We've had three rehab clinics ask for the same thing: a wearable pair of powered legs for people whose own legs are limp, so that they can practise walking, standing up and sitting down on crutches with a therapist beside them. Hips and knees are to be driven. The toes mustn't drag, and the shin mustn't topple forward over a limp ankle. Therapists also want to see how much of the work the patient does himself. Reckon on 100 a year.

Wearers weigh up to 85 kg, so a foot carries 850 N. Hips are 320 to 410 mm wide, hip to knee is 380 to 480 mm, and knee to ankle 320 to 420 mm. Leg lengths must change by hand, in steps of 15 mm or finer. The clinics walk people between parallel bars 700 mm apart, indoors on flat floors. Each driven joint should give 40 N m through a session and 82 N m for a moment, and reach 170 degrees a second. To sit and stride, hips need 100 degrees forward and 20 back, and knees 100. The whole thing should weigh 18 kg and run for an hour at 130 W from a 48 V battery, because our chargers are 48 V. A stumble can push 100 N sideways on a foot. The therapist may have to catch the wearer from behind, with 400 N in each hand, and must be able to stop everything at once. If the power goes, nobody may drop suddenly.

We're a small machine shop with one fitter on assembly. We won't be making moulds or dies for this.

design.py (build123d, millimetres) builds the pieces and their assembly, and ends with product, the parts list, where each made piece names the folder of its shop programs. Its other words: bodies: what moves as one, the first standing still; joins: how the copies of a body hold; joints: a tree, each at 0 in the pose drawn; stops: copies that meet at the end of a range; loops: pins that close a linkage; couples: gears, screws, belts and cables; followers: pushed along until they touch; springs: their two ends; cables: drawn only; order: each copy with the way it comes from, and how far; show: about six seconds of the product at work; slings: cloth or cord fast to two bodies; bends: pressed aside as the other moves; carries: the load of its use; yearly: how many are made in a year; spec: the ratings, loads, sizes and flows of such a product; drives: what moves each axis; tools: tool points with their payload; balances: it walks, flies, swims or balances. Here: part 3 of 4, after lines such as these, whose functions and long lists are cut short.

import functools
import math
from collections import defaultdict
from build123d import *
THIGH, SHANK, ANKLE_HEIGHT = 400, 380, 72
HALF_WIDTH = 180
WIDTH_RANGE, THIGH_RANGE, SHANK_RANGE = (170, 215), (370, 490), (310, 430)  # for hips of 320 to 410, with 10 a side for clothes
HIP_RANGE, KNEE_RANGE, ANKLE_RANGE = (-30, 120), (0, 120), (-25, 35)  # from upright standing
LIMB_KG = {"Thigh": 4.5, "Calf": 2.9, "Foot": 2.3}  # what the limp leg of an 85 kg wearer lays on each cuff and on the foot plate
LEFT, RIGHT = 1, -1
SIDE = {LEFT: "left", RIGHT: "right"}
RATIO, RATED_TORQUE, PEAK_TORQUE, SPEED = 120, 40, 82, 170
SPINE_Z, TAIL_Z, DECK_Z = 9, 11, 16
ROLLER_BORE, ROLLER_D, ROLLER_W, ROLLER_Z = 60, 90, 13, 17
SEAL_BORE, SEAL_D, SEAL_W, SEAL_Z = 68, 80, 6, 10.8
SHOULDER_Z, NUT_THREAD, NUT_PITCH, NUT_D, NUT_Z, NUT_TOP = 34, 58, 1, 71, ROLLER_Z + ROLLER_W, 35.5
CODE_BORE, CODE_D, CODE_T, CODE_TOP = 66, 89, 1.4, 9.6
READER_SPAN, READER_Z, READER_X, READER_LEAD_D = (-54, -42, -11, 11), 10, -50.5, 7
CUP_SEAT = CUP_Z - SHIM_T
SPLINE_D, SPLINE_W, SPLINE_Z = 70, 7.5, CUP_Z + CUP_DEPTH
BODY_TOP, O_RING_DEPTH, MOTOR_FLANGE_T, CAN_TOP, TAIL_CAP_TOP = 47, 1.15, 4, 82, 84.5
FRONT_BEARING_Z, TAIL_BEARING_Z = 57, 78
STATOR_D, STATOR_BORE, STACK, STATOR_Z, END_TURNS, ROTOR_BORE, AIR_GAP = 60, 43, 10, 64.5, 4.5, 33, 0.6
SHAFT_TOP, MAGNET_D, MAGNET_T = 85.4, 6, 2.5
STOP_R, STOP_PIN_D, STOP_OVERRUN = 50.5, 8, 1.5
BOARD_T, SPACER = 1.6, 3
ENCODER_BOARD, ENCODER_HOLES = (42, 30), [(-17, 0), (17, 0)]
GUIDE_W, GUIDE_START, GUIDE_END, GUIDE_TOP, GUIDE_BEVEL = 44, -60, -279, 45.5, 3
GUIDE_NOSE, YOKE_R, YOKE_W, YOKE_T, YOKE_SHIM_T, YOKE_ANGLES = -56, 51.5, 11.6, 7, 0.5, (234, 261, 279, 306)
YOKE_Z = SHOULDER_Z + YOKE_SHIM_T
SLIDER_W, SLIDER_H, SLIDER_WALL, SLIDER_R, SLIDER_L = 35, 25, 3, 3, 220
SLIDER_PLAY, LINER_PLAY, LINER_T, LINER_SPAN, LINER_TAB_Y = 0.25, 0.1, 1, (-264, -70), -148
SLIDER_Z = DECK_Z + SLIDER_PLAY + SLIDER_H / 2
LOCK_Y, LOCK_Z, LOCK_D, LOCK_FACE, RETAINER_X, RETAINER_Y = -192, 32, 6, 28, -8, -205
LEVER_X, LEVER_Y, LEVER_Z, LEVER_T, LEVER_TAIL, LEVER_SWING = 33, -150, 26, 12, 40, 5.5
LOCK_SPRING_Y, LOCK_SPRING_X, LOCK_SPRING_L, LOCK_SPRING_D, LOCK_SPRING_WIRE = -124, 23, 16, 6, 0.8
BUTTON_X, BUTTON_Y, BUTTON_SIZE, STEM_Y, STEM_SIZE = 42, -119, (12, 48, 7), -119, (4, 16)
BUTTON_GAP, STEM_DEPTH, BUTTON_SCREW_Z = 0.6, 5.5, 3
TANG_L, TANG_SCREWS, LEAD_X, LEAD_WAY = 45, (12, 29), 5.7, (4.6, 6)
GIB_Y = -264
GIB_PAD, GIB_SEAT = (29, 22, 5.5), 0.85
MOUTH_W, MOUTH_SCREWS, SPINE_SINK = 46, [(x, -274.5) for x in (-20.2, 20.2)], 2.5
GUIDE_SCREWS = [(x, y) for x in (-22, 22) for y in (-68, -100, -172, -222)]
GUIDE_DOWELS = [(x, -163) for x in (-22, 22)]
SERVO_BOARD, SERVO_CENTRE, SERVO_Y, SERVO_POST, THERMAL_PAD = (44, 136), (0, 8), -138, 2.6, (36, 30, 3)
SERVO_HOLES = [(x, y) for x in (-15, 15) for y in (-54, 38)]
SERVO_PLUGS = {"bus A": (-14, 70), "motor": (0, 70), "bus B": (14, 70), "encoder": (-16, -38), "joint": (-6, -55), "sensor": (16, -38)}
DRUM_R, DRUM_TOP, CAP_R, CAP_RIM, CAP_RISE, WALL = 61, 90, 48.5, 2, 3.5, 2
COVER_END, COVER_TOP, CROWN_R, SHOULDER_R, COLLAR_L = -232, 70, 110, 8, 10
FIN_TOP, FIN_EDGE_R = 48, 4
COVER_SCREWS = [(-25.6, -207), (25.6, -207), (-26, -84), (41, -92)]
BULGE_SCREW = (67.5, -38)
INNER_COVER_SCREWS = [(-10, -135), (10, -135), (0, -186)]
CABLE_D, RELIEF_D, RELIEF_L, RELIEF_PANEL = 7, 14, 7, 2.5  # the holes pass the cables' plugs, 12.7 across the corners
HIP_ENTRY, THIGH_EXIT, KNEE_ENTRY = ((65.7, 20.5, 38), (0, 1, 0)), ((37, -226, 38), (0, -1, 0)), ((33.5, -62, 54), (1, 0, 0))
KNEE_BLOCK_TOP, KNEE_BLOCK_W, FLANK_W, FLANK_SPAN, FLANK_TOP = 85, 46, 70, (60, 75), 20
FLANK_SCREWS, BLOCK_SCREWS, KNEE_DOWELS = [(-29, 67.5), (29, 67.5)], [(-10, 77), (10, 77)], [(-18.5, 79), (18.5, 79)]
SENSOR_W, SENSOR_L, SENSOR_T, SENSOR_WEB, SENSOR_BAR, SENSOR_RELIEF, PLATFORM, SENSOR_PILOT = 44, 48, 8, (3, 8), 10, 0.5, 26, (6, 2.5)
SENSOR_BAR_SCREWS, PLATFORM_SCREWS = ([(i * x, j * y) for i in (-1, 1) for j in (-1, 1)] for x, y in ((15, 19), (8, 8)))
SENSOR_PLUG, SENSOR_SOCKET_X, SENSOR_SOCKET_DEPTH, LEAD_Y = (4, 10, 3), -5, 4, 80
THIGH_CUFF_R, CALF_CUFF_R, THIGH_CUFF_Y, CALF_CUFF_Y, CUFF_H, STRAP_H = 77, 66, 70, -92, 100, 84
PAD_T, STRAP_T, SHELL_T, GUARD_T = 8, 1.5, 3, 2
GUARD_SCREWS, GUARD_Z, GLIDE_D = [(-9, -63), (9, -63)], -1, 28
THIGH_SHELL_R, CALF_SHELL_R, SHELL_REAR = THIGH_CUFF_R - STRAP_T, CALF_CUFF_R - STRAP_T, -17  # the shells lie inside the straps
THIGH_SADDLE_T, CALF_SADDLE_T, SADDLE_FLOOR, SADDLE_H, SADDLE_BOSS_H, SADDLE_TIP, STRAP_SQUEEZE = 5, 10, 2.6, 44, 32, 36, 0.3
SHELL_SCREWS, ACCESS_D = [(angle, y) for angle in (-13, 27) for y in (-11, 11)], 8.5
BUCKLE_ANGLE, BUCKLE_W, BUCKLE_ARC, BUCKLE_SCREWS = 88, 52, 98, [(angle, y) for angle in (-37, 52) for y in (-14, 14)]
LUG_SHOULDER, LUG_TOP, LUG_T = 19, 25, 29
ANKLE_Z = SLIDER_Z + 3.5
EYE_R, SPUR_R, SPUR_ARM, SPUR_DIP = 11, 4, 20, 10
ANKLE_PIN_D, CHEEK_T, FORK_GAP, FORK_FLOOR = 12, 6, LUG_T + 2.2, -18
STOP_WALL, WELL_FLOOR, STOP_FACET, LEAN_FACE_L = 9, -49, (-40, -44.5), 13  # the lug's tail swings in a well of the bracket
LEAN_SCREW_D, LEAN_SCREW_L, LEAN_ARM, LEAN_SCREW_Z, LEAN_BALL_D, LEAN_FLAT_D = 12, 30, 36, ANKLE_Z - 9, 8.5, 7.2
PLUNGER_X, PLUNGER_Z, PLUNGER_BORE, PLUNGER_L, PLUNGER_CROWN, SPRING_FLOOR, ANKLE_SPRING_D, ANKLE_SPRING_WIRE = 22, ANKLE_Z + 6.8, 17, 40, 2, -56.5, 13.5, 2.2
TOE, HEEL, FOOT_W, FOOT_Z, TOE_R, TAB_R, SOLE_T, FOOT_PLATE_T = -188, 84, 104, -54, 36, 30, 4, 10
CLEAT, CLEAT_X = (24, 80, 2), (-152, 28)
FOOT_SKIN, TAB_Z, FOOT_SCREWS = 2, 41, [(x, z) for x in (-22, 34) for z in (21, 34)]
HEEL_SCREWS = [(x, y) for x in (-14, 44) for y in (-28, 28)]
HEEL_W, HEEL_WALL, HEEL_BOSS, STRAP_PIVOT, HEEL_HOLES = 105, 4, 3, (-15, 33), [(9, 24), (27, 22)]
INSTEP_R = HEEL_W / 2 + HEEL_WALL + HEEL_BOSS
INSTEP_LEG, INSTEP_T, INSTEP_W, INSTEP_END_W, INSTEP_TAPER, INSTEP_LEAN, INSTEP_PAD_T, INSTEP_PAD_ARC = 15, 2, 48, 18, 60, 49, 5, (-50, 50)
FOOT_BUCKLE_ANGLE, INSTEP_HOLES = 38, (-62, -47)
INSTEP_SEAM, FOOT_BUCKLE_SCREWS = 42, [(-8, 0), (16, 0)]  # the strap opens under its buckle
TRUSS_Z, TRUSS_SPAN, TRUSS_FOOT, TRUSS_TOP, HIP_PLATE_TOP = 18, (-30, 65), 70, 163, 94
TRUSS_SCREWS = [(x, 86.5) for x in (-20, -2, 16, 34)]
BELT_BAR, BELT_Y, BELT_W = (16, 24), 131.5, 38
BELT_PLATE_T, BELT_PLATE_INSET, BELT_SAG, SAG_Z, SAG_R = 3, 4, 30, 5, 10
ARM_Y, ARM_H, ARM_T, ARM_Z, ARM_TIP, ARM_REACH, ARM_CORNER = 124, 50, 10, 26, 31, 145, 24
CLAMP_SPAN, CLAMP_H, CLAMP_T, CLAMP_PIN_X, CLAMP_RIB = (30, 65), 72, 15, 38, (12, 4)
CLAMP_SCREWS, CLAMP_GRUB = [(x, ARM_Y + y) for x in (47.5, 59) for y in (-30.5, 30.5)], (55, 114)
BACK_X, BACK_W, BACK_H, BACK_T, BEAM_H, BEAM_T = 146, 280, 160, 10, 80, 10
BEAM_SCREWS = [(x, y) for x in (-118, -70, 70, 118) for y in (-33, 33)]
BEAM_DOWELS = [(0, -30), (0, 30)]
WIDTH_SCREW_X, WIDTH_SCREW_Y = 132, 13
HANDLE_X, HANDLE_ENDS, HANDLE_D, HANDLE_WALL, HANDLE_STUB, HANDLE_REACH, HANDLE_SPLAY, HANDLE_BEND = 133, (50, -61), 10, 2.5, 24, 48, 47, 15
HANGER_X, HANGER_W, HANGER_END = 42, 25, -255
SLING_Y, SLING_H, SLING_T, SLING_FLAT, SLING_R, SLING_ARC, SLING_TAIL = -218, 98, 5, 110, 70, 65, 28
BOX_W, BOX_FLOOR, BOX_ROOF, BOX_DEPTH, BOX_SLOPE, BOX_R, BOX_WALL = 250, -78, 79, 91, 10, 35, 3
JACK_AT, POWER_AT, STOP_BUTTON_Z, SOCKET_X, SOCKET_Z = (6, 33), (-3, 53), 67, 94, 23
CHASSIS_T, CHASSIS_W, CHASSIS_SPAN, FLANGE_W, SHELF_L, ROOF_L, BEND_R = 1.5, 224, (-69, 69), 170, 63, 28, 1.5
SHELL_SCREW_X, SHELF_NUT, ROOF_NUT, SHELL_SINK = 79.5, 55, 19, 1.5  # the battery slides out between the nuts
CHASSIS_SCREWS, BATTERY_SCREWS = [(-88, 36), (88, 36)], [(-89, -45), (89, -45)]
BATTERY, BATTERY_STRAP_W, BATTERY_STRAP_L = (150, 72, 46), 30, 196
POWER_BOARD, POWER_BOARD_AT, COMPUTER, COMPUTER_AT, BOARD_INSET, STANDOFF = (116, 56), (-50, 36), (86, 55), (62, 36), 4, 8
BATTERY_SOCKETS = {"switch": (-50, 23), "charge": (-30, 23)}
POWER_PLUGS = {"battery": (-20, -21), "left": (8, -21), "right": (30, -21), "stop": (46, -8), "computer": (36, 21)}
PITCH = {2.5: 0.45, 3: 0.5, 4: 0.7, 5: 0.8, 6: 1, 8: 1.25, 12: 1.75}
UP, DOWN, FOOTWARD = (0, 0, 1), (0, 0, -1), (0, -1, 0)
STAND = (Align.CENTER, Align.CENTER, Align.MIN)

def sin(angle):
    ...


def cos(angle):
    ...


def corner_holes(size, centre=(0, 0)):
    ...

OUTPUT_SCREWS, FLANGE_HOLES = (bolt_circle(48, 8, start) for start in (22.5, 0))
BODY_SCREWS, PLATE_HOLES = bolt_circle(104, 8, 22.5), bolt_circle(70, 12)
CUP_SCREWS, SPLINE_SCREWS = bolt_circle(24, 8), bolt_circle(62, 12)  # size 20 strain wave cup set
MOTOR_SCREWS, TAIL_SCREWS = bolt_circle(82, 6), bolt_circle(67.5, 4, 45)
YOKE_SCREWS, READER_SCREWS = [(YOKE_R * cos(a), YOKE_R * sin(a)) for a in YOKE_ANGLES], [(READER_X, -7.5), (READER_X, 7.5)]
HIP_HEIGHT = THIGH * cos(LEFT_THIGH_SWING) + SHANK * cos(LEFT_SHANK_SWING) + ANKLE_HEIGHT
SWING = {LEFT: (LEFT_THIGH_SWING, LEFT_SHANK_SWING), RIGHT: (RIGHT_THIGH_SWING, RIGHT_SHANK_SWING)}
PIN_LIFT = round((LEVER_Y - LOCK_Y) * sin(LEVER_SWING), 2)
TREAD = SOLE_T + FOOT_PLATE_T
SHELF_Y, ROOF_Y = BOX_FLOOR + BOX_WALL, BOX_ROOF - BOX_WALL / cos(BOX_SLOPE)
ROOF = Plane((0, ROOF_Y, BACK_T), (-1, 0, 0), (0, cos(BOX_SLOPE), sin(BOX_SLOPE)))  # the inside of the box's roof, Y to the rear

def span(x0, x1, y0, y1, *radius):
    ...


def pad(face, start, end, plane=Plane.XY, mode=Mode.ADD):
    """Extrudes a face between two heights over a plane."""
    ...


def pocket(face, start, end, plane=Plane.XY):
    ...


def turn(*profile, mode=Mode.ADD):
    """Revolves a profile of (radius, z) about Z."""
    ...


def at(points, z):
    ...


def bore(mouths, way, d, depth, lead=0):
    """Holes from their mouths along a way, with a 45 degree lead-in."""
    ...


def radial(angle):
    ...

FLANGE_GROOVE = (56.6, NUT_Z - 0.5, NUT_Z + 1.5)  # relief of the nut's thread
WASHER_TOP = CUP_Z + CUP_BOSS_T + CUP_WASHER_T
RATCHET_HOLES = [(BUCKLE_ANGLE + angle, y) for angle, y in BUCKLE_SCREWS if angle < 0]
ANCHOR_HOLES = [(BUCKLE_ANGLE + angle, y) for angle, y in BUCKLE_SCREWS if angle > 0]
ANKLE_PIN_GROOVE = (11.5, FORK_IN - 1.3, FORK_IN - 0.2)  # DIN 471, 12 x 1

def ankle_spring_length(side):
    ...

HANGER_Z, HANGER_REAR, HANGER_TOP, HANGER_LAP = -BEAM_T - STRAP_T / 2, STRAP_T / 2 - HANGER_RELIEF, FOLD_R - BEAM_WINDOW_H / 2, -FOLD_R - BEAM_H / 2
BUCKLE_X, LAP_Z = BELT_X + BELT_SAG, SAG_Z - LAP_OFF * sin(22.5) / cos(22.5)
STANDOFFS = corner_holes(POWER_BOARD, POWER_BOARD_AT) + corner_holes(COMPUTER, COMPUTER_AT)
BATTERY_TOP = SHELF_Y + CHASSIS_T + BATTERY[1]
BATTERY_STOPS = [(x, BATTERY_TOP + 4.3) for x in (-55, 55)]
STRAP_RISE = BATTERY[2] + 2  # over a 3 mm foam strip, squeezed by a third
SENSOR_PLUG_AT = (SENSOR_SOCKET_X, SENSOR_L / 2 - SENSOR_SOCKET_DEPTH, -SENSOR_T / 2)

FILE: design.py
def make_computer():
    with BuildPart() as computer:
        Box(*COMPUTER, BOARD_T, align=STAND)
        bore(at(corner_holes(COMPUTER), 0), UP, 3.2, BOARD_T)
        pad(span(-8, 8, -8, 8), BOARD_T, 7)  # processor and heat sink
        pad(span(22, 43, -8, 8), BOARD_T, 15)  # network socket
        for y in (-26, 21):
            pad(span(-29, 29, y, y + 5), BOARD_T, 10)  # headers
    return computer.part


def make_stop_button_body():
    with BuildPart() as body:
        turn((0, -9.5), (8, -9.5), (8, 0), (10, 0), (10, 5, 1.2), (6.7, 5), (6.7, 0), (0, 0))
    return body.part


def make_stop_button_head():
    with BuildPart() as head:
        turn((0, 4.2), (6.5, 4.2), (6.5, 15), (12.5, 15, 1.5), (12.5, 27, 3), (0, 27))
    return head.part


def make_stop_button_contacts():
    with BuildPart() as contacts:
        pad(span(-10, 10, -10, 10, 2), -15.5, -9.5)
        for x in (-4.4, 4.4):
            pad(span(x - 4.2, x + 4.2, -8.9, 8.9), -28, -15.5)
            for y in (-6.6, 6.6):
                pad(span(x - 1.4, x + 1.4, y - 0.25, y + 0.25), -34, -28)
    return contacts.part


def make_power_button():
    with BuildPart() as button:
        turn((0, -26), (7, -26), (7, -15), (8, -15), (8, 0), (9, 0), (9, 1.2), (8, 2), (6.2, 2), (6.2, 1), (6, 1), (6, 2.3), (0, 2.3))
        for x in (-4, 4):
            pad(span(x - 0.25, x + 0.25, -1.4, 1.4), -33, -26)
    return button.part


def make_charging_socket():
    with BuildPart() as jack:
        turn((0, -13), (3.25, -13), (3.25, -8), (4, -8), (4, 0), (5, 0), (5, 2), (2.85, 2), (2.85, -7), (1, -7), (1, 1), (0, 1))
    return jack.part


def make_leg_socket():
    with BuildPart() as socket:
        turn((0, -14), (6, -14), (6, 0), (7, 0), (7, 1.5), (4.5, 1.5), (4.5, -8), (0, -8))
        pocket(span(-1, 1, 4, 5.2), -8, 1.5)  # keyway
    return socket.part


def make_leg_plug():
    with BuildPart() as plug:
        turn((0, -7.5), (4.5, -7.5), (4.5, 1.5), (6, 1.5), (6, 24, 2), (0, 24))
        pad(span(-0.9, 0.9, 4, 5.1), -6, 1.5)
        with Locations(Plane((0, 0, 18), z_dir=(1, 0, 0))):
            Cylinder(4.5, 11, align=STAND)
        bore([(11, 0, 18)], (-1, 0, 0), CABLE_D, 4)
    return plug.part


# Where each copy stands, what moves with it, what holds it, and when it goes in

PLACES, BODIES = defaultdict(list), defaultdict(list, pelvis=[])
JOINS, JOINTS, STOPS, LOOPS, COUPLES, DRIVES, SPRINGS, CABLES, BENDS, SLINGS, TOOLS, LOADS = ([] for _ in range(12))
SCREWS = {}
STANDARDS = {"Cap": "ISO4762 M", "Button": "ISO7380 M", "Countersunk": "ISO10642 M", "Set": "ISO4026 M", "Tapping": "TAPPING "}
LOCKING = {"Button": " with nylon patch", "Tapping": ""}  # most of these bear on plastics, which liquid thread lock cracks
OVER, FLIPPED = Rot(0, 180, 0), Rot(0, 0, 180)
BACK = Plane((BACK_X, 0, HIP_HEIGHT + ARM_Y), (0, 1, 0), (1, 0, 0)).location


def facing(point, way):
    return Plane(point, z_dir=way).location


class Frame:
    """A body's frame. On the right side X runs forward, and points and ways are mirrored to match."""

    def __init__(self, body, place, side=LEFT):
        self.body, self.place, self.side = body, place, side

    def moved(self, place=Location(), body=None):
        return Frame(body or self.body, self.place * place, self.side)

    def own(self, v):
        x, y, z = v
        return Vector(self.side * x, y, z)

    def point(self, p=(0, 0, 0)):
        return [round(v, 4) for v in (self.place * Pos(self.own(p))).position]

    def way(self, v):
        return [round(c, 7) for c in ((self.place * Pos(self.own(v))).position - self.place.position).normalized()]

    def put(self, piece, place=Location()):
        PLACES[piece].append(self.place * place)
        BODIES[self.body].append(f"{piece}-{len(PLACES[piece])}")
        return BODIES[self.body][-1]

    def handed(self, piece, place=Location()):
        return self.put(f"{piece} {SIDE[self.side]}", place)

    def stand(self, piece, points, way=UP):
        return [self.put(piece, facing(self.own(p), self.own(way))) for p in points]

    def step(self, copies, way, travel):
        return {"put": [copies] if isinstance(copies, str) else copies, "from": self.way(way), "travel": travel}

    def screws(self, kind, d, length, seats, way=UP, clear=20, lock=" with thread lock"):
        """Places screws with their heads toward a way, and gives the step that drives them."""
        piece = f"{kind} screw {'' if kind == 'Tapping' else 'M'}{d}x{length}{LOCKING.get(kind, lock)}"
        SCREWS[piece] = (kind, d, length)
        return self.step(self.stand(piece, seats, way), way, length + clear)

    def route(self, *points):
        """Cable points, each with its heading."""
        return [[self.body, self.point(p), self.way(heading)] for p, heading in points]


def join(how, host, *copies):
    JOINS.extend([copy, host, how] for copy in copies)


def group(name, first, *steps):
    return {"group": name, "steps": [{"put": [first]}, *steps]}


def cable(d, through, finish="black rubber"):
    CABLES.append({"d": d, "finish": finish, "through": through})


def build_motor(name, link, rotor):
    housing, cap, shaft, key = link.put("Motor housing"), link.put("Tail cap"), rotor.put("Rotor shaft"), rotor.put("Shaft key")
    front = [link.put("Front bearing outer ring", Pos(0, 0, FRONT_BEARING_Z)), rotor.put("Front bearing inner ring", Pos(0, 0, FRONT_BEARING_Z))]
    tail = [link.put("Tail bearing outer ring", Pos(0, 0, TAIL_BEARING_Z)), rotor.put("Tail bearing inner ring", Pos(0, 0, TAIL_BEARING_Z))]
    stator = [link.put(piece, Pos(0, 0, STATOR_Z)) for piece in ("Motor stator", "Motor windings")]
    magnets, target = rotor.put("Motor rotor", Pos(0, 0, STATOR_Z)), rotor.put("Encoder magnet", Pos(0, 0, SHAFT_TOP - MAGNET_T))
    wave, board_z = rotor.put("Wave generator", Pos(0, 0, SPLINE_Z)), TAIL_CAP_TOP + SPACER + BOARD_T
    join("glue", housing, stator[0])
    join("press", housing, front[0])
    join("glue", shaft, magnets, target)
    join("press", shaft, front[1], tail[1])
    steps = group(f"{name} motor", housing, link.step(front, UP, 30), link.step(stator, UP, 30),
                  group(f"{name} rotor", shaft, link.step(magnets, DOWN, 40), link.step(target, UP, 10), link.step(tail, UP, 15)), link.step(f"@{name} rotor", UP, 45),
                  link.step(cap, UP, 15), link.screws("Cap", 3, 8, at(TAIL_SCREWS, TAIL_CAP_TOP)),
                  link.step(link.stand("Encoder spacer", at(ENCODER_HOLES, TAIL_CAP_TOP)), UP, 10), link.step(link.put("Encoder board", Pos(0, 0, board_z) * OVER), UP, 10),
                  link.screws("Button", 2.5, 8, at(ENCODER_HOLES, board_z)),
                  {"put": [key], "path": [[4 * v for v in link.way((0, 1, 0))], [15 * v for v in link.way(DOWN)]]}, link.step(wave, DOWN, 20),
                  link.step(rotor.stand("Shaft washer", [(0, 0, SPLINE_Z)], DOWN), DOWN, 10), rotor.screws("Cap", 3, 8, [(0, 0, SPLINE_Z - 1)], DOWN))
    return steps, stator[0], magnets, wave


def build_lock(name, link):
    """The guide with its rocker, pin and spring."""
    pin_frame, lever_frame = link.moved(body=f"{name} lock pin"), link.moved(body=f"{name} lock lever")
    guide, pin = link.handed("Guide"), pin_frame.stand("Lock pin", [(0, LOCK_Y, LOCK_Z)], (1, 0, 0))[0]
    lever = lever_frame.handed("Lock lever", Pos(link.own((LEVER_X, LEVER_Y, 0))))
    button = lever_frame.put("Lock button", Pos(link.own((BUTTON_X, BUTTON_Y, FIN_TOP + BUTTON_GAP))) * (Location() if link.side == LEFT else FLIPPED))
    grub = lever_frame.screws("Set", 3, 4, [(BUTTON_X + STEM_SIZE[0] / 2 + 3.95, BUTTON_Y, FIN_TOP + BUTTON_GAP + BUTTON_SCREW_Z)], (1, 0, 0))
    spring = link.stand("Lock spring", [(LOCK_SPRING_X, LOCK_SPRING_Y, LOCK_Z)], (1, 0, 0))[0]
    JOINTS.append({"name": f"{name} lock", "type": "hinge", "on": link.body, "moves": lever_frame.body, "at": link.point((LEVER_X, LEVER_Y, LOCK_Z)), "axis": [0, -1, 0], "range": [0, LEVER_SWING]})
    JOINTS.append({"name": f"{name} lock pin", "type": "slide", "on": link.body, "moves": pin_frame.body, "at": link.point((LOCK_FACE - 4, LOCK_Y, LOCK_Z)), "axis": link.way((1, 0, 0)),
                   "range": [0, PIN_LIFT]})
    LOOPS.append({"between": [pin_frame.body, lever_frame.body], "type": "slot", "at": link.point((LEVER_X, LOCK_Y, LOCK_Z)), "axis": [0, -1, 0], "along": link.way((0, 1, 0))})
    STOPS.extend([{"joint": f"{name} lock", "at": LEVER_SWING, "between": [lever, guide]}, {"joint": f"{name} lock", "at": 0, "between": [pin, guide]}])
    SPRINGS.append({"copy": spring, "from": [link.body, link.point((LOCK_SPRING_X, LOCK_SPRING_Y, LOCK_Z))], "to": [lever_frame.body, link.point((LOCK_SPRING_X + LOCK_SPRING_L, LOCK_SPRING_Y, LOCK_Z))]})
    steps = [link.step(link.put("Yoke shim", Pos(0, 0, SHOULDER_Z)), UP, 65), link.step(guide, UP, 85), link.screws("Button", 3, 8, at(GUIDE_SCREWS + MOUTH_SCREWS, TAIL_Z + SPINE_SINK), DOWN),
             link.screws("Cap", 5, 16, at(YOKE_SCREWS, YOKE_Z + YOKE_T), clear=55),
             link.step(spring, (1, 0, 0), 25), group(f"{name} rocker", lever, link.step(pin, (0, -1, 0), 15)), link.step(f"@{name} rocker", (1, 0, 0), 35),
             link.step(link.stand("Lever pivot", [(LEVER_X, LEVER_Y, LEVER_Z)]), UP, 40)]
    return steps, guide, pin, [link.step(button, UP, 20), grub]

def build_link(joint, limb, above, link, below, angle, limits, axis):
    """A thigh or shank with the drive at its top and the slider at its foot; gives its steps and the slider."""
    side, is_thigh = SIDE[link.side], limb == "thigh"
    name, rotor = f"{side} {joint}", link.moved(body=f"{side} {joint} rotor")
    length, lengths, end = (THIGH, THIGH_RANGE, KNEE_BLOCK_TOP) if is_thigh else (SHANK, SHANK_RANGE, LUG_TOP)
    body, spine, flange = link.put("Drive body"), link.put("Spine"), above.put("Output flange")
    rollers = [link.put("Output bearing outer ring", Pos(0, 0, ROLLER_Z)), above.put("Output bearing inner ring", Pos(0, 0, ROLLER_Z))]
    nut, seal = above.put("Bearing nut"), link.put("Lip seal", Pos(0, 0, SEAL_Z))
    code, reader = above.put("Joint encoder ring", Pos(0, 0, CODE_TOP - CODE_T)), link.put("Joint encoder head")
    cup, spline = above.put("Flexspline", Pos(0, 0, SPLINE_Z)), link.put("Circular spline", Pos(0, 0, SPLINE_Z))
    stop, retainer = link.put("Stop pin", Pos(0, -STOP_R, DECK_Z - 12.2)), link.put("Retaining dowel", Pos(RETAINER_X, RETAINER_Y, TAIL_Z))
    dowels, slider = link.stand("Guide dowel", at(GUIDE_DOWELS, TAIL_Z)), below.put("Slider", Pos(0, end, SLIDER_Z))
    liners = [link.put("Liner", Plane((x, 0, DECK_Z), (0, 1, 0), (1, 0, 0)).location) for x in (SLIDER_W / 2 + LINER_PLAY, -SLIDER_W / 2 - LINER_PLAY - LINER_T)]
    JOINTS.append({"name": name, "type": "hinge", "on": above.body, "moves": link.body, "at": link.point((0, 0, ROLLER_Z + ROLLER_W / 2)), "axis": axis, "range": [round(a - angle, 2) for a in limits]})
    JOINTS.append({"name": rotor.body, "type": "hinge", "on": link.body, "moves": rotor.body, "at": link.point((0, 0, STATOR_Z)), "axis": axis})
    motor, stator, magnets, wave = build_motor(name, link, rotor)
    lock, guide, pin, button = build_lock(link.body, link)
    JOINTS.append({"name": f"{link.body} length", "type": "slide", "on": link.body, "moves": below.body, "at": link.point((0, COVER_END, SLIDER_Z)), "axis": link.way((0, -1, 0)),
                   "range": [v - length for v in lengths], "after": {f"{link.body} lock pin": PIN_LIFT}, "holds_by": [pin, slider], "lifted": True})
    STOPS.extend({"joint": f"{link.body} length", "at": v - length, "between": [slider, retainer]} for v in lengths)
    COUPLES.append({"follows": rotor.body, "drive": name, "ratio": RATIO, "between": [wave, spline], "unit": True})
    DRIVES.append({"joint": name, "by": [stator, magnets], "rated": RATED_TORQUE, "peak": PEAK_TORQUE, "speed": SPEED, "brake": False})
    LOADS.append({"joint": name, "newton_metres": PEAK_TORQUE})
    cover, collar, entries = link.handed(f"{limb.title()} cover"), link.put("Collar", Pos(0, COVER_END, 0)), [HIP_ENTRY, THIGH_EXIT] if is_thigh else [KNEE_ENTRY]
    inner = link.put(f"{limb.title()} inner cover", Pos(0, 0, SPINE_Z) if link.side == LEFT else Pos(0, 0, TAIL_Z) * OVER)
    cap, board_z = link.put("Joint cap", Pos(0, 0, DRUM_TOP - CAP_RIM)), GUIDE_TOP + SERVO_POST
    reliefs, heat = [link.stand("Strain relief", [mouth], -Vector(way))[0] for mouth, way in entries], link.put("Thermal pad", Pos(0, SERVO_Y + 14, GUIDE_TOP))
    join("press", flange, rollers[1])
    join("glue", flange, code)
    join("press", spine, seal, stop, retainer, *dowels)  # the seal is sold oversize, and drawn as fitted
    join("glue", cover, cap)
    join("snap", cover, *reliefs)  # closed round the cable last, so that it slides through the hole while the cover is lifted to reach its plug
    join("glue", guide, collar, heat)  # the thermal pad is self-adhesive, and the board squeezes it by 0.4
    gibs = [link.put("Gib pad", Pos(0, GIB_Y, SLIDER_Z - LINER_T / 2 + k * (SLIDER_H / 2 + SLIDER_PLAY + GIB_SEAT - LINER_T / 2))) for k in (-1, 1)]
    steps = [{"put": [body]},
             group(f"{name} output", flange, link.step(rollers, UP, 25), link.step(nut, UP, 10)), link.step(f"@{name} output", DOWN, 30),
             link.step(reader, DOWN, 20), Frame(link.body, link.place).screws("Button", 2.5, 8, at(READER_SCREWS, READER_Z + 1.6), DOWN),
             group(f"{name} spine", spine, link.step([seal, stop, retainer, *dowels], UP, 20)), link.step(f"@{name} spine", DOWN, 25),
             link.screws("Cap", 4, 10, at(BODY_SCREWS, SPINE_Z + 4.4), DOWN), link.step(code, DOWN, 15),
             link.step(above.put("Friction shim", Pos(0, 0, CUP_SEAT)), UP, 35), link.step(cup, UP, 35), link.step(above.put("Cup washer"), UP, 40),
             above.screws("Cap", 3, 12, at(CUP_SCREWS, WASHER_TOP), clear=30),
             link.step(spline, UP, 15), link.screws("Cap", 3, 14, at(SPLINE_SCREWS, SPLINE_Z + SPLINE_W)),
             link.step(link.put("O-ring", Pos(0, 0, BODY_TOP - O_RING_DEPTH / 2)), UP, 15),
             motor, link.step(f"@{name} motor", UP, 25), link.screws("Cap", 3, 10, at(MOTOR_SCREWS, BODY_TOP + MOTOR_FLANGE_T), clear=45),
             link.step(gibs[0], UP, 85), link.step(slider, UP, 85),  # a thigh's slider has the sensor's lead in it, with a plug hanging out at each end
             link.step([*liners, gibs[1]], UP, 85), *lock,
             *[link.screws("Set", 4, 4, [(0, GIB_Y, SLIDER_Z + k * (SLIDER_H / 2 + LINER_PLAY + 4))], (0, 0, k), lock=" with nylon tip and thread lock") for k in (1, -1)],  # these only still the slider's rattle
             link.step(heat, UP, 50), link.step(link.put("Servo board", Pos(0, SERVO_Y, board_z)), UP, 50), link.screws("Button", 3, 8, [(x, SERVO_Y + y, board_z + BOARD_T) for x, y in SERVO_HOLES]),
             link.step(inner, DOWN, 20), link.screws("Button", 3, 6, at(INNER_COVER_SCREWS, SPINE_Z), DOWN),
             group(f"{name} cover", cover, link.step(cap, UP, 10)), link.step(f"@{name} cover", UP, 90), *[link.step(relief, way, 15) for relief, (_, way) in zip(reliefs, entries)],
             link.screws("Tapping", 2.9, 9.5, at(COVER_SCREWS + [BULGE_SCREW] * is_thigh, SPINE_Z), DOWN), *button, link.step(collar, (0, -1, 0), 135)]
    wire_link(link, is_thigh)
    return steps, slider


def servo_port(link, what):
    """Cable points into a socket. The boards are the same on both sides, so these aren't mirrored."""
    (x, y), z, plain = SERVO_PLUGS[what], GUIDE_TOP + SERVO_POST + BOARD_T + 3.5, Frame(link.body, link.place)
    if y > 0:
        return plain.route(((x, SERVO_Y + y + 14, z), FOOTWARD), ((x, SERVO_Y + y, z), FOOTWARD))
    return plain.route(((x, SERVO_Y + y + 10, z + 9), FOOTWARD), ((x, SERVO_Y + y, z - 1.5), DOWN))


def wire_link(link, is_thigh):
    """Inside a cover the bus has no jacket: its six cores lie in two rows, 3 thick."""
    plain, (far, near) = Frame(link.body, link.place), ("bus A", "bus B")[::link.side]
    cable(1.6, plain.route(((0, -27, 78.8), FOOTWARD), ((0, -40, 78.8), FOOTWARD), ((0, -48, 71), DOWN), ((0, -48, 59), DOWN)) + servo_port(link, "motor"), "red rubber")  # three cores, flat
    cable(2.5, plain.route(((0, -13, 86.1), FOOTWARD), ((0, -37, 86.1), FOOTWARD), ((-8, -46, 76), (-0.5, -0.2, -1)), ((-17, -62, 62.5), FOOTWARD), ((-17, -140, 62.5), FOOTWARD))
          + servo_port(link, "encoder"), "grey rubber")
    cable(2, plain.route(((READER_X, 0, DECK_Z), UP), ((READER_X, 0, 45), UP), ((-44, -22, 62), (0.5, -1, 0)), ((-20.5, -62, 62), FOOTWARD), ((-20.5, -125, 62), FOOTWARD))
          + servo_port(link, "joint"), "grey rubber")
    across = link.route(((8, -43, 58), (-1, 0, 0)), ((-4, -43, 58), (-1, 0, 0))) + servo_port(link, far)
    if is_thigh:
        cable(3, link.route(through_relief(*HIP_ENTRY, -1)[1], ((57, -10, 41), (-0.5, -1, 0.2)), ((36, -33, 56), (-1, -0.7, 0.2))) + servo_port(link, near))
        cable(3, link.route(through_relief(*THIGH_EXIT, -1)[1], ((34, -200, 42), (-0.5, 1, 0.1)), ((24.6, -178, 43), (0, 1, 0.1)), ((24.6, -130, 53), (0, 1, 0)), ((24.6, -60, 53), (0, 1, 0))) + across)
    else:
        cable(3, link.route(through_relief(*KNEE_ENTRY, -1)[1], ((17.3, -52.5, 56), (0, 1, 0.2))) + across)


def build_cuff(limb, link, y, face):
    """A cuff and its sensor, both centred at y. 
    The strap runs round shell and limb together. The calf's cuff closes from 330 round, as drawn, to 285, and the thigh's from 400 to 345."""
    is_thigh, seat = limb == "Thigh", face - SENSOR_T
    r, saddle_t = (THIGH_SHELL_R, THIGH_SADDLE_T) if is_thigh else (CALF_SHELL_R, CALF_SADDLE_T)
    hand, centre = Location() if link.side == LEFT else FLIPPED, Pos(0, y, seat - saddle_t - r)
    mount = Frame(link.body, link.place * Pos(0, y, face) * (Location() if is_thigh else FLIPPED))  # the socket looks away from the knee
    sensor, plug = mount.put("Force sensor"), mount.put("Sensor plug", Pos(SENSOR_PLUG_AT))
    bracket = link.put(f"{limb} cuff bracket", Pos(0, y, seat) * hand)
    shell, strap, cushion = (link.put(f"{limb} {piece}", centre * hand) for piece in ("cuff shell", "strap", "pad"))
    loop = link.put("Strap loop", centre * hand * Rot(0, -135 if is_thigh else -175, 0) * Pos(0, 0, r + STRAP_T * (1 + is_thigh)))
    flap = link.put("Thigh closure" if is_thigh else "Calf cuff tongue", centre * hand)
    join("sew", strap, flap)  # the thigh's closure is sewn to one end of the strap, and holds the other by hook and loop
    join("sew", flap if is_thigh else strap, loop)
    join("glue", shell, cushion, strap)  # the strap only to keep it in place until the saddle clamps it
    join("press", sensor, plug)  # a friction latch, opened by hand
    TOOLS.append({"on": bracket, "at": link.point(centre.position), "payload_kg": LIMB_KG[limb]})
    sewn = [link.step(piece, (0, 1, 0), CUFF_H) for piece in (shell, cushion, flap, loop)]
    if not is_thigh:
        sewn += [link.step(link.put("Calf buckle", centre * hand * Rot(0, -BUCKLE_ANGLE, 0)), (-1, 0, 0), 50),
                 *band_screws(link.moved(centre), r - SHELL_T, 0, RATCHET_HOLES, 12), *band_screws(link.moved(centre), r, 0, ANCHOR_HOLES, 12)]
    steps = [mount.step(sensor, DOWN, 20), mount.screws("Countersunk", 4, 12, at(SENSOR_BAR_SCREWS, SENSOR_RELIEF + 0.1 - SENSOR_T), DOWN), mount.step(plug, (0, 1, 0), SENSOR_SOCKET_DEPTH + 2),
             link.step(bracket, DOWN, 30), mount.screws("Button", 4, 10, at(PLATFORM_SCREWS, -SENSOR_T - SADDLE_FLOOR), DOWN),
             group(f"{link.body} cuff", strap, *sewn), link.step(f"@{link.body} cuff", DOWN, 30), *band_screws(link.moved(centre), r - SHELL_T, 0, SHELL_SCREWS, 8)]
    return steps, (strap, cushion), mount.route((Vector(SENSOR_PLUG_AT) + (0, SENSOR_PLUG[1], 0), (0, 1, 0)))


def band_screws(centre, r, middle, screws, length=10):
    """They are driven from inside a band of radius r, on which the rims of their heads bear."""
    seat = math.sqrt(r ** 2 - 3.8 ** 2)
    return [centre.screws("Button", 4, length, [radial(middle + angle) * seat + (0, y, 0)], -radial(middle + angle)) for angle, y in screws]


def build_foot(slider, foot, tube):
    side, angle = SIDE[foot.side], -SWING[foot.side][1]
    floor = Plane((0, -ANKLE_HEIGHT, FOOT_Z), (foot.side, 0, 0), (0, 1, 0)).location
    ground = Frame(foot.body, foot.place * floor)
    plate, bracket, cup, lug = foot.handed("Foot plate", floor), foot.handed("Ankle bracket"), ground.put(f"Heel cup {side}"), slider.handed("Ankle lug")
    sole = ground.put("Sole", Pos(0, 0, CLEAT[2]) if foot.side == LEFT else Pos(0, 0, SOLE_T) * Rot(180, 0, 0))
    cleats = [ground.put("Cleat", Pos(x, 0, 0)) for x in CLEAT_X]
    arch = Pos(STRAP_PIVOT[0], 0, STRAP_PIVOT[1]) * Rot(0, -INSTEP_LEAN, 0) * Rot(0, 0, 90 * foot.side) * Pos(0, 0, INSTEP_LEG)
    straps, cushion = [ground.put("Instep strap", arch), ground.put("Buckle strap", arch * FLIPPED)], ground.put("Instep pad", arch)
    buckle = ground.put("Foot buckle", arch * Rot(0, -FOOT_BUCKLE_ANGLE, 0))
    bushes = [slider.stand("Ankle bush", [(0, 0, ANKLE_Z + k * LUG_T / 2)], (0, 0, k))[0] for k in (1, -1)]
    pin, clip = foot.put("Ankle pin"), foot.put("Ankle circlip", Pos(0, 0, ANKLE_PIN_GROOVE[1] + 0.05))
    lifter, rise = foot.moved(body=f"{side} plunger"), (0, 1, 0)
    seats = [(PLUNGER_X, SPRING_FLOOR + y, PLUNGER_Z) for y in (0, ankle_spring_length(foot.side))]
    spring, plunger = lifter.stand(f"Ankle spring {side}", seats[:1], rise)[0], lifter.stand("Ankle plunger", [Vector(seats[1]) - (0, PLUNGER_L - PLUNGER_CROWN, 0)], rise)[0]
    inserts, pivots = [], []
    for k in (-1, 1):
        inserts.append(ground.step(ground.stand("Strap insert", [(STRAP_PIVOT[0], k * INSTEP_R, STRAP_PIVOT[1])], (0, k, 0)), (0, k, 0), 15))
        pivots.append(ground.screws("Button", 4, 8, [(STRAP_PIVOT[0], k * (INSTEP_R + INSTEP_T), STRAP_PIVOT[1])], (0, k, 0)))
        join("press", cup, *inserts[-1]["put"])  # knurled and set with heat
    join("glue", sole, plate, *cleats)
    join("glue", tube, lug)
    join("sew", straps[0], cushion)
    join("press", lug, *bushes)  # sold oversize for an H7 bore, and drawn as fitted
    join("snap", pin, clip)  # a circlip, spread with pliers
    limits = [round(a - angle, 2) for a in ANKLE_RANGE]
    JOINTS.append({"name": f"{side} ankle", "type": "hinge", "on": slider.body, "moves": foot.body, "at": foot.point((0, 0, ANKLE_Z)), "axis": [0, 1, 0], "range": limits, "lifted": True})
    JOINTS.append({"name": lifter.body, "type": "slide", "on": foot.body, "moves": lifter.body, "at": foot.point((PLUNGER_X, FORK_FLOOR - 7, PLUNGER_Z)), "axis": [0, 0, 1],
                   "range": [round(SPUR_ARM * (sin(a - SPUR_DIP) - sin(angle - SPUR_DIP)) + spare, 1) for a, spare in zip(ANKLE_RANGE, (-0.2, 0.2))]})
    STOPS.extend({"joint": f"{side} ankle", "at": a, "between": [bracket, lug]} for a in limits)
    SPRINGS.append({"copy": spring, "from": [foot.body, foot.point(seats[0])], "to": [lifter.body, foot.point(seats[1])]})
    TOOLS.append({"on": plate, "at": ground.point((0, 0, TREAD)), "payload_kg": LIMB_KG["Foot"]})
    LOADS.extend({"on": plate, "newtons": 100, "way": foot.way(way), "at": ground.point((0, 0, TREAD))} for way in (UP, DOWN))  # a stumble to either side
    up_arch = (-sin(INSTEP_LEAN), 0, cos(INSTEP_LEAN))
    steps = [group(f"{side} lug", lug, slider.step(bushes[0], UP, 20), slider.step(bushes[1], DOWN, 20)), slider.step(f"@{side} lug", (0, -1, 0), TANG_L + 5), tang_screws(slider, LUG_TOP),
             group(f"{side} foot", plate, group(f"{side} heel", cup, *inserts), ground.step(f"@{side} heel", UP, 20), ground.screws("Countersunk", 4, 10, at(HEEL_SCREWS, TREAD + HEEL_WALL - 0.1)),
                   group(f"{side} instep", straps[0], ground.step(cushion, -Vector(up_arch), 90), ground.step(buckle, up_arch, 40), ground.step(straps[1], -Vector(up_arch), 90),
                         *band_screws(ground.moved(arch), INSTEP_R, FOOT_BUCKLE_ANGLE, FOOT_BUCKLE_SCREWS)), ground.step(f"@{side} instep", up_arch, 50), *pivots,
                   foot.step(bracket, rise, 100), foot.screws("Countersunk", 5, 20, [(x, SOLE_T + 0.1 - ANKLE_HEIGHT, z) for x, z in FOOT_SCREWS], FOOTWARD),
                   foot.step(foot.stand("Lean screw", [(STOP_WALL + 1, -LEAN_ARM, LEAN_SCREW_Z)], (1, 0, 0)), (1, 0, 0), LEAN_SCREW_L + 10),
                   ground.step(sole, DOWN, 20), ground.step(cleats, DOWN, 20), foot.step(spring, rise, 80), foot.step(plunger, rise, 60)),
             foot.step(f"@{side} foot", (0, -1, 0), 60), foot.step(pin, UP, 40), foot.step(clip, DOWN, 3)]
    return steps, {"joint": lifter.body, "between": [plunger, lug], "toward": 1}


def tang_screws(slider, root):
    return slider.screws("Countersunk", 4, 10, [(0, root + y, SLIDER_Z - SLIDER_H / 2 + 0.1) for y in TANG_SCREWS], DOWN)


# Hip cables of 315 mm and knee cables of 350 mm reach through the joints' ranges at the largest settings; their slack bows sideways
HIP_LOOP = {LEFT: [((-118, -125, 72), (-0.9, -0.4, 0.3)), ((-241, -129, 2), DOWN)],
            RIGHT: [((123, -92, 67), (0.9, 0.2, 0.3)), ((221, -60, 20), (0.4, 0.3, -0.9)), ((221, -54, -77), (-0.1, -0.6, -0.8))]}
KNEE_LOOP = {LEFT: [((80, 116, 61), (0.7, -0.7, 0.1)), ((144, 26, -8), (-0.5, -0.9, 0))],
             RIGHT: [((94, 97, 98), (0.4, -0.9, 0)), ((103, 20, 15), (-0.4, -0.9, -0.3))]}


def through_relief(mouth, way, sense):
    """Cable points out of a cover (sense 1) or into it (-1)."""
    return [(Vector(mouth) + Vector(way) * depth, Vector(way) * sense) for depth in (-RELIEF_L, 3)[::sense]]


def build_leg(side, back):
    name, (thigh_swing, shank_swing) = SIDE[side], SWING[side]
    hip = Frame(f"{name} pelvic arm", Plane((0, -side * HALF_WIDTH, HIP_HEIGHT), (side, 0, 0), (0, -side, 0)).location, side)
    thigh = hip.moved(Rot(0, 0, -side * thigh_swing), f"{name} thigh")
    knee = thigh.moved(Pos(0, -THIGH, 0), f"{name} thigh slider")
    shank = knee.moved(Rot(0, 0, side * (thigh_swing - shank_swing)), f"{name} shank")
    ankle = shank.moved(Pos(0, -SHANK, 0), f"{name} shank slider")
    foot = ankle.moved(Rot(0, 0, side * shank_swing), f"{name} foot")

    arm = hip.put("Pelvic arm", Pos(0, ARM_Y, 0) * (Location() if side == LEFT else FLIPPED))
    width_screws = back.screws("Cap", 6, 20, [(-side * WIDTH_SCREW_X, y, ARM_T + 1.4) for y in (-WIDTH_SCREW_Y, WIDTH_SCREW_Y)])
    washers = back.stand("Width washer", [(-side * WIDTH_SCREW_X, y, ARM_T - 0.2) for y in (-WIDTH_SCREW_Y, WIDTH_SCREW_Y)])
    JOINTS.append({"name": f"{name} pelvis width", "type": "slide", "on": back.body, "moves": hip.body, "at": back.point((-side * 90, 0, ARM_T / 2)), "axis": [0, -side, 0],
                   "range": [v - HALF_WIDTH for v in WIDTH_RANGE], "holds_by": [washers[0], arm]})
    STOPS.extend({"joint": f"{name} pelvis width", "at": v - HALF_WIDTH, "between": [arm, width_screws["put"][0]]} for v in WIDTH_RANGE)

    thigh_steps, thigh_tube = build_link("hip", "thigh", hip, thigh, knee, thigh_swing, HIP_RANGE, [0, 1, 0])
    shank_steps, shank_tube = build_link("knee", "shank", knee, shank, ankle, thigh_swing - shank_swing, KNEE_RANGE, [0, -1, 0])
    foot_steps, follower = build_foot(ankle, foot, shank_tube)
    plate, block, dowels = knee.handed("Knee plate"), knee.put("Knee block"), knee.stand("Knee dowel", at(KNEE_DOWELS, 2))
    guard, cushion = shank.put("Knee guard", Pos(0, 0, GUARD_Z - GUARD_T)), shank.put("Knee pad", Pos(0, 0, GUARD_Z - GUARD_T - 4))
    glide = shank.put("Knee glide", Pos(0, 0, GUARD_Z))
    join("press", plate, *dowels)
    join("glue", thigh_tube, block)
    join("glue", guard, cushion, glide)
    thigh_cuff, upper, thigh_lead = build_cuff("Thigh", knee, THIGH_CUFF_Y, 0)
    calf_cuff, lower, calf_lead = build_cuff("Calf", shank, CALF_CUFF_Y, TAIL_Z)
    BENDS.extend([a, b] for a in upper for b in lower)  # past 50 degrees of knee flexion the cuffs' cloth backs fold against each other; they are drawn as stiff rings
    pins = [hip.screws("Button", 5, 20, [(CLAMP_PIN_X, ARM_Y + k * CLAMP_H / 2, ARM_Z + ARM_T / 2)], (0, k, 0), 3) for k in (1, -1)]
    truss = group(f"{name} arm", hip.handed("Truss"), hip.step(hip.handed("Arm clamp"), UP, 20), hip.screws("Cap", 5, 16, at(CLAMP_SCREWS, TRUSS_Z), DOWN),
                  hip.step(arm, (1, 0, 0), 45), *pins, hip.screws("Set", 5, 5, [(*CLAMP_GRUB, ARM_Z + CLAMP_T)]),
                  hip.step(hip.handed("Hip plate"), DOWN, 20), hip.screws("Cap", 5, 10, at(TRUSS_SCREWS, 5.4), DOWN))
    leg = {"group": f"{name} leg", "steps": [
        *thigh_steps,
        group(f"{name} knee bracket", plate, knee.step(dowels, UP, 20), knee.step(block, UP, 20), knee.screws("Cap", 6, 20, at(FLANK_SCREWS, FLANK_TOP), clear=30),
              knee.screws("Cap", 4, 40, at(BLOCK_SCREWS, GUIDE_TOP - 4.4))),
        knee.step(f"@{name} knee bracket", (0, -1, 0), TANG_L + 5), tang_screws(knee, KNEE_BLOCK_TOP),
        {"group": f"{name} shank", "steps": shank_steps + foot_steps}, knee.step(f"@{name} shank", UP, 30), knee.screws("Cap", 5, 10, at(OUTPUT_SCREWS, 5.4), DOWN),
        shank.step(shank.stand("Guard spacer", at(GUARD_SCREWS, GUARD_Z)), DOWN, 20), group(f"{name} guard", guard, shank.step(glide, UP, 10), shank.step(cushion, DOWN, 10)),
        shank.step(f"@{name} guard", DOWN, 20), shank.screws("Button", 4, 18, at(GUARD_SCREWS, GUARD_Z - GUARD_T), DOWN), *calf_cuff, *thigh_cuff]}

    plug_mouth = (-side * SOCKET_X, BOX_FLOOR - 18, SOCKET_Z + 8)
    cable(CABLE_D, back.route((plug_mouth, UP), *HIP_LOOP[side]) + thigh.route(*through_relief(*HIP_ENTRY, -1)))
    cable(CABLE_D, thigh.route(*through_relief(*THIGH_EXIT, 1)) + knee.route(*KNEE_LOOP[side]) + shank.route(*through_relief(*KNEE_ENTRY, -1)))
    cable(2, calf_lead + shank.route(((16, -134, 3), (1, 0, -0.1)), ((31, -120, 1), (0, 1, 0)), ((31, -98, 1), (0, 1, 0)), ((31, -86, 9), UP), ((31, -86, 30), UP), ((25, -92, 50), (0, -0.5, 1)),
                                     ((20, -112, 62), FOOTWARD)) + servo_port(shank, "sensor"))
    # The sensors' leads have a plug at each end, and are laid before the covers go on: a sensor is changed with only its cuff off.
    # The thigh's lead runs through the knee plate's notch and up inside the slider to the hip's board; its coils give the telescope's stroke
    coils = [((6 * cos(90 * k), -240 + 3.5 * k, SLIDER_Z + 6 * sin(90 * k)), (-sin(90 * k), 0.37, cos(90 * k))) for k in range(33)]
    way_in = thigh_lead + Frame(knee.body, knee.place).route(
        (((SENSOR_SOCKET_X + LEAD_X) / 2, 107, 0), (LEAD_X - SENSOR_SOCKET_X, 0, SENSOR_T)),
        *[((LEAD_X, y, z), way) for y, z, way in ((100, 4, FOOTWARD), (89, 4, FOOTWARD), (82, 11, UP), (82, 16.5, UP), (89, 23.5, (0, 1, 0)), (KNEE_BLOCK_TOP + TANG_L, 23.5, (0, 1, 0)))])
    cable(2, way_in + thigh.route(*coils, ((6, -100, SLIDER_Z), (0, 1, 0)), ((8, -64, SLIDER_Z), (0, 1, 0)), ((14, -58, SLIDER_Z), (1, 0, 0)), ((20, -58, SLIDER_Z), (1, 0, 0)), ((26, -64, 30), FOOTWARD),
                                  ((27.5, -78, 48), (0, -0.3, 1)), ((20, -100, 62), FOOTWARD)) + servo_port(thigh, "sensor"))
    return ([truss, back.step(f"@{name} arm", (-side, 0, 0), 110), back.step(washers, UP, 20), width_screws],
            [leg, hip.step(f"@{name} leg", UP, 60), hip.screws("Cap", 5, 10, at(OUTPUT_SCREWS, 5.4), DOWN)], follower)


def build_box(back):
    deck, board_z = BACK_T + CHASSIS_T, BACK_T + STANDOFF
    chassis, shell, roof = back.put("Chassis"), back.put("Box shell"), back.moved(ROOF.location)
    posts = back.stand("Standoff", at(STANDOFFS + BATTERY_STOPS, BACK_T))
    shelf_nuts = back.stand("Clinch nut", [(x, SHELF_Y + CHASSIS_T, BACK_T + SHELF_NUT) for x in (-SHELL_SCREW_X, SHELL_SCREW_X)], (0, 1, 0))
    roof_nuts = roof.stand("Clinch nut", [(x, ROOF_NUT, -CHASSIS_T) for x in (-SHELL_SCREW_X, SHELL_SCREW_X)], DOWN)
    strap_y = BATTERY_SCREWS[0][1]
    battery, strap = back.put("Battery", Pos(0, BATTERY_TOP - BATTERY[1] / 2, deck)), back.put("Battery strap", Pos(0, strap_y, deck))
    foam, tilt = back.put("Battery foam", Pos(0, strap_y, deck + STRAP_RISE - 3)), back.put("Tilt sensor", Pos(96, -12, deck))
    buffer = back.put("Battery foam", Pos(0, BATTERY_TOP, deck + 13) * Rot(-90, 0, 0))
    panel = Pos(0, STOP_BUTTON_Z - BACK_T, BOX_WALL)
    stop = [roof.put("Emergency stop body", panel), roof.moved(body="stop button").put("Emergency stop head", panel)]
    JOINTS.append({"name": "emergency stop", "type": "slide", "on": back.body, "moves": "stop button", "at": roof.point(panel.position), "axis": roof.way(DOWN), "range": [0, 4], "holds_by": stop})
    fittings = [roof.step(stop, UP, 20), roof.step(roof.put("Emergency stop nut", panel), DOWN, 15), roof.step(roof.put("Emergency stop contacts", panel), DOWN, 15)]
    for piece, seat, way in (("Power button", (-BOX_W / 2, *POWER_AT), (-1, 0, 0)), ("Charging socket", (-BOX_W / 2, *JACK_AT), (-1, 0, 0))):
        fittings += [back.step(back.stand(piece, [seat], way), way, 40), back.step(back.stand(f"{piece} nut", [seat], way), -Vector(way), 40)]
    ports = [Plane((x, BOX_FLOOR, SOCKET_Z), UP, (0, -1, 0)).location for x in (-SOCKET_X, SOCKET_X)]
    sockets, nuts, plugs = ([back.put(piece, port) for port in ports] for piece in ("Leg socket", "Leg socket nut", "Leg plug"))
    for socket, plug in zip(sockets, plugs):
        join("press", socket, plug)  # a push-pull latch, opened by hand
    join("press", chassis, *posts, *shelf_nuts, *roof_nuts)  # self-clinching: the sheet flows into their undercuts
    join("glue", chassis, tilt)
    join("glue", strap, foam)
    join("glue", battery, buffer)
    z, (x, y), (cx, cy) = board_z + BOARD_T + 1, POWER_BOARD_AT, COMPUTER_AT

    def port(what, aside=0):
        return (x + POWER_PLUGS[what][0] + aside, y + POWER_PLUGS[what][1], z), DOWN

    for k, colour in ((1, "red rubber"), (-1, "black rubber")):
        cable(3, back.route(((port("battery", 2.5 * k)[0][0], BATTERY_TOP - 0.5, 42), (0, 1, 0)), port("battery", 2.5 * k)), colour)
        # The shell's leads have service loops behind the battery, and are unplugged with the shell held 100 off.
        for what, start, z0, finish in (("charge", (13 - BOX_W / 2, JACK_AT[0], JACK_AT[1] + 2 * k), 78, colour), ("switch", (33 - BOX_W / 2, POWER_AT[0], POWER_AT[1] + 4 * k), 86, "grey rubber")):
            sx, sy = BATTERY_SOCKETS[what]
            cable(1.6, back.route((start, (1, 0, 0)), ((start[0] + 11 - k, start[1] - 3, 66), (0, -0.4, 1)), ((-40, -55, z0 + k), (1, 0, 0)), ((20, -35, z0 + k), (0, 1, 0)),
                                  ((sx + 20, BATTERY_TOP - BATTERY[1] / 2 + sy, z0 + k), (-1, 0, 0)), ((sx - k, BATTERY_TOP - BATTERY[1] / 2 + sy, deck + BATTERY[2] + 1), DOWN)), finish)
    for k, (dx, dy) in enumerate((dx, dy) for dx in (-4.4, 4.4) for dy in (-6.6, 6.6)):
        cable(1.6, roof.route(((dx, STOP_BUTTON_Z - BACK_T + dy, BOX_WALL - 34), DOWN))
              + back.route(((35, 12, 70 + 2 * k), (1, 0, 0)), ((85, 35, 66 + 2 * k), (0, 1, 0)), ((45, 46, 46 + 2 * k), (-1, -0.3, -0.2)), port("stop", 2.5 * (k - 1.5))), "yellow rubber")
    for k, colour in enumerate(("red", "black", "orange", "brown", "white", "blue", "yellow", "green")):
        pin = 2.5 * (k - 3.5)
        cable(1.4, back.route(((cx - 20 - pin, cy + 23.5, board_z + 10), UP), ((14, cy + 22, 46 - pin), (-1, 0, 0)), port("computer", pin)), f"{colour} rubber")
    cable(4.5, back.route(((-SOCKET_X, BOX_FLOOR + 14, SOCKET_Z), (0, 1, 0)), ((-84, -25, 38), (0, 1, 0.2)), ((-84, 6, 40), (0, 1, 0)), ((-70, 52, 65), (1, 0, 0.5)), ((-44, 30, 62), (0, -1, -0.6)), port("left")))
    cable(4.5, back.route(((SOCKET_X, BOX_FLOOR + 14, SOCKET_Z), (0, 1, 0)), ((SOCKET_X, -25, 36), (0, 1, 0.3)), ((70, 22, 56), (-1, 0, 0)), ((0, 14, 52), (-1, 0, -0.2)), port("right")))
    cable(2, back.route(((96, 0, deck + 5), (0, 1, 0)), ((96, 5.5, deck + 16), UP), ((91, 9, 36), (-1, 0.3, 0)), ((cx + 20, cy - 23.5, board_z + 10), DOWN)), "grey rubber")
    return [group("chassis", chassis, back.step(posts, DOWN, 15), back.step(shelf_nuts, (0, 1, 0), 10), roof.step(roof_nuts, DOWN, 10)), back.step("@chassis", UP, 20),
            back.screws("Button", 4, 10, at(CHASSIS_SCREWS, deck)), back.step(tilt, UP, 80), group("battery", battery, back.step(buffer, (0, 1, 0), 10)), back.step("@battery", UP, 70),
            group("battery strap", strap, back.step(foam, DOWN, 55)), back.step("@battery strap", UP, 70), back.screws("Button", 4, 12, at(BATTERY_SCREWS, deck + CHASSIS_T), clear=60),
            back.step([back.put("Power board", Pos(*POWER_BOARD_AT, board_z)), back.put("Computer", Pos(*COMPUTER_AT, board_z))], UP, 60),
            back.screws("Button", 3, 6, at(STANDOFFS, board_z + BOARD_T), clear=55),
            group("box", shell, *fittings, back.step(sockets, (0, -1, 0), 25), back.step(nuts, (0, 1, 0), 20)), back.step("@box", UP, 100),
            back.screws("Button", 3, 6, [(x, BOX_FLOOR + SHELL_SINK, BACK_T + SHELF_NUT) for x in (-SHELL_SCREW_X, SHELL_SCREW_X)], (0, -1, 0)),
            roof.screws("Button", 3, 6, [(x, ROOF_NUT, BOX_WALL - SHELL_SINK) for x in (-SHELL_SCREW_X, SHELL_SCREW_X)]), back.step(plugs, (0, -1, 0), 20)]


def build_belt(back):
    """It holds the pelvis against the back pad, and so takes the hips' torque: 620 N a side at their peak. The pad lays 18 kPa on the belly at the rated torque."""
    left, right = (back.moved(Pos(0, BELT_Y - ARM_Y, -BACK_X), f"{name} pelvic arm") for name in SIDE.values())
    straps = [arm.put("Belt strap", Plane((-side * HALF_WIDTH, 0, 0), UP, (0, -side, 0)).location) for arm, side in zip((left, right), SIDE)]
    buckle, plate = left.put("Belt buckle", Pos(0, 0, BUCKLE_X - STRAP_T / 2)), left.put("Belt plate", Pos(0, 0, BUCKLE_X + STRAP_T / 2))
    cushion = left.put("Belt pad", Pos(0, 0, BUCKLE_X + STRAP_T / 2 + BELT_PLATE_T))
    join("tie", straps[0], "Truss left-1", buckle)  # the webbing is wound round their bars
    join("tie", straps[1], "Truss right-1")
    join("glue", plate, buckle, cushion)
    SLINGS.append([straps[1], right.body, left.body])
    return [group("belt buckle", buckle, back.step(plate, UP, 20), back.step(cushion, UP, 20)), back.step("@belt buckle", DOWN, 60), {"put": straps, "in_place": "threaded"}]

def build_robot():
    back = Frame("pelvis", BACK)
    plate, beam, dowels = back.put("Back plate"), back.put("Pelvic beam"), back.stand("Beam dowel", at(BEAM_DOWELS, -8))
    arms, legs, followers = zip(*(build_leg(side, back) for side in SIDE))
    handles = [back.put("Handle", Plane((k * HANDLE_X, sum(HANDLE_ENDS) / 2, BACK_T), UP, (k, 0, 0)).location) for k in (-1, 1)]
    hangers = [back.put("Sling hanger", Plane.YZ.offset(x).location) for x in (-HANGER_X, HANGER_X)]
    sling, cushion = back.put("Seat sling", Pos(0, SLING_Y, HANGER_Z - STRAP_T / 2) * OVER), back.put("Back pad")
    LOADS.extend({"on": handle, "newtons": 400, "way": [0, 0, 1]} for handle in handles)  # a helper catches the wearer
    join("press", beam, *dowels)
    join("sew", sling, *hangers)
    join("glue", plate, cushion)  # self-adhesive hook and loop: the pad peels off the screws behind it
    order = [{"put": [beam]}, back.step(dowels, UP, 20), {"put": hangers, "in_place": "threaded"}, back.step(sling, DOWN, 20),
             back.step(plate, UP, 20), back.screws("Cap", 5, 12, at(BEAM_SCREWS, 5.4 - BEAM_T), DOWN), *arms[0], *arms[1], *build_box(back),
             back.step(handles, UP, 100), back.screws("Cap", 6, 12, [(x, y, 6.4) for x in (-HANDLE_X, HANDLE_X) for y in HANDLE_ENDS], DOWN),
             back.step(cushion, DOWN, 30), *legs[0], *legs[1], *build_belt(back)]
    return order, list(followers)


ORDER, FOLLOWERS = build_robot()


def stride(seconds, *legs):
    move = {}
    for side, angles in zip(SIDE, legs):
        thigh, shank = SWING[side]
        move |= {f"{SIDE[side]} {joint}": round(angle - drawn, 1) for joint, angle, drawn in zip(("hip", "knee", "ankle"), angles, (thigh, thigh - shank, -shank))}
    return {"move": move, "seconds": seconds}


# The leg that carries the wearer stays nearly straight: at 6 degrees its knee lies 20 ahead of the load line, and 920 N ask 19 N m of it.
LEADING, STANCE, TRAILING = (17, 6, -11), (3, 6, 3), (-11, 6, 17)
SWINGING, HIGH_STEP = (32, 60, 10), (78, 78, 5)


def made(material, finish, *names, **more):
    return {name: {"folder": name.lower().replace(" ", "_"), "material": material, "finish": finish, **more} for name in names}


def bought(what, material, finish, grams, **more):
    return {"bought": what, "material": material, "finish": finish, "grams": grams, **more}


def thread(male, d, pitch, start, end, points=((0, 0),)):
    return [{"male": male, "d": d, "pitch": pitch, "from": [x, y, start], "to": [x, y, end]} for x, y in points]


def buckle_threads(r, screws, foot=0):
    return [{"male": False, "d": 4, "pitch": PITCH[4], "from": list(radial(angle) * (r - foot * (angle < 0)) + (0, y, 0)), "to": list(radial(angle) * (r + 9) + (0, y, 0))} for angle, y in screws]


BLACK, MATT, SATIN = "#343436 anodised", "#1c1c1e plastic", "aluminium"
MOTOR, REDUCER = "frameless torque motor 60 x 10, bore 33, 0.5 N m, 48 V", "strain wave reducer, cup component set 20, 120 to 1, 40 N m"
ROLLERS, STOP_BUTTON = "crossed roller bearing 60 x 90 x 13, split outer ring, 24.3 kN", "emergency stop button 16 mm, 25 mm head, twist release, 2 NC"
POWER_BUTTON, JACK, LEG_SOCKET = "power push button 16 mm, latching, flush, 3 A", "DC charging socket 5.5 x 2.1, M8, 60 V 2 A", "push-pull panel socket M12, 6 poles, keyed, 60 V 12 A"
PIECES = {
    **made("aluminium 6061-T6", BLACK, "Back plate", "Pelvic beam"),
    **made("aluminium 7075-T6", BLACK, "Pelvic arm", "Spine", "Knee block", "Thigh cuff bracket", "Calf cuff bracket",
           *[f"{name} {side}" for name in ("Truss", "Arm clamp", "Hip plate", "Knee plate", "Guide", "Ankle lug", "Ankle bracket", "Foot plate") for side in SIDE.values()]),
    **made("aluminium 6061-T6", BLACK, "Slider", "Knee guard", "Thigh cuff shell", "Calf cuff shell"),
    **made("aluminium 6061-T6", SATIN, "Drive body", "Motor housing", "Tail cap", "Lock lever left", "Lock lever right"),
    **made("aluminium 6061-T6", "#c0bdb9 anodised", "Joint cap"),
    **made("aluminium 7075-T6", SATIN, "Output flange", threads=thread(True, NUT_THREAD, NUT_PITCH, NUT_TOP, FLANGE_GROOVE[2])),
    **made("aluminium 7075-T6", SATIN, "Bearing nut", threads=thread(False, NUT_THREAD, NUT_PITCH, NUT_Z, NUT_TOP)),
    **made("aluminium 6061-T6", "#3a66ad anodised", "Lock button"),
    **made("aluminium 5052-H32", SATIN, "Chassis", "Battery strap", "Yoke shim"),
    **made("stainless steel 303", "stainless steel", "Rotor shaft", "Cup washer", "Lock pin"),
    **made("stainless steel 303", "blackened steel", "Ankle plunger"),
    **made("alloy steel 42CrMo4", "blackened steel", "Ankle pin"),
    **made("stainless steel 304", "#a2a2a2 paint", "Handle"),
    **made("spring steel", "steel", "Lock spring", "Ankle spring left", "Ankle spring right"),
    **made("acetal (POM)", "black plastic", "Liner", "Gib pad"),
    **made("PA12", "#f2f2f2 paint", "Thigh cover left", "Thigh cover right", "Shank cover left", "Shank cover right"),
    **made("PA12", "#dcdcdc paint", "Box shell"),
    **made("PA12", "#8a8a8a paint", "Collar"),
    **made("PA12", MATT, "Heel cup left", "Heel cup right"),
    **made("ABS", MATT, "Thigh inner cover", "Shank inner cover", "Belt plate"),
    **made("PP", MATT, "Calf cuff tongue", "Instep strap", "Buckle strap"),
    **made("fabric", MATT, "Thigh strap", "Thigh closure", "Calf strap", "Sling hanger", "Seat sling", "Belt strap"),
    **made("foam", "#262a33 plastic", "Thigh pad", "Calf pad"),
    **made("foam", MATT, "Knee pad", "Instep pad", "Back pad", "Belt pad"),
    **made("rubber", "black rubber", "Sole", "Cleat"),
    **made("FR4", "green", "Servo board", "Encoder board", "Power board"),
    "Motor stator": bought(MOTOR, "laminated silicon steel", "steel", 68),
    "Motor windings": bought(MOTOR, "copper, potted", "copper", 72),
    "Motor rotor": bought(MOTOR, "steel ring with neodymium magnets", "nickel", 54),
    "Circular spline": bought(REDUCER, "cast iron", "grey steel", 130),
    "Flexspline": bought(REDUCER, "alloy steel", "bright steel", 56),
    "Wave generator": bought(REDUCER, "bearing steel", "bright steel", 84),
    "Friction shim": bought("diamond-coated friction shim 32 x 16 x 0.2, 8 holes on 24, friction 0.6", "spring steel", "nickel", 0.8),
    "Output bearing outer ring": bought(ROLLERS, "bearing steel", "ground steel", 173),
    "Output bearing inner ring": bought(ROLLERS, "bearing steel", "ground steel", 127),
    **{f"{which} bearing {race} ring": {"bought": f"BEARING {size}"} for which, size in (("Front", 6901), ("Tail", 6800)) for race in ("outer", "inner")},
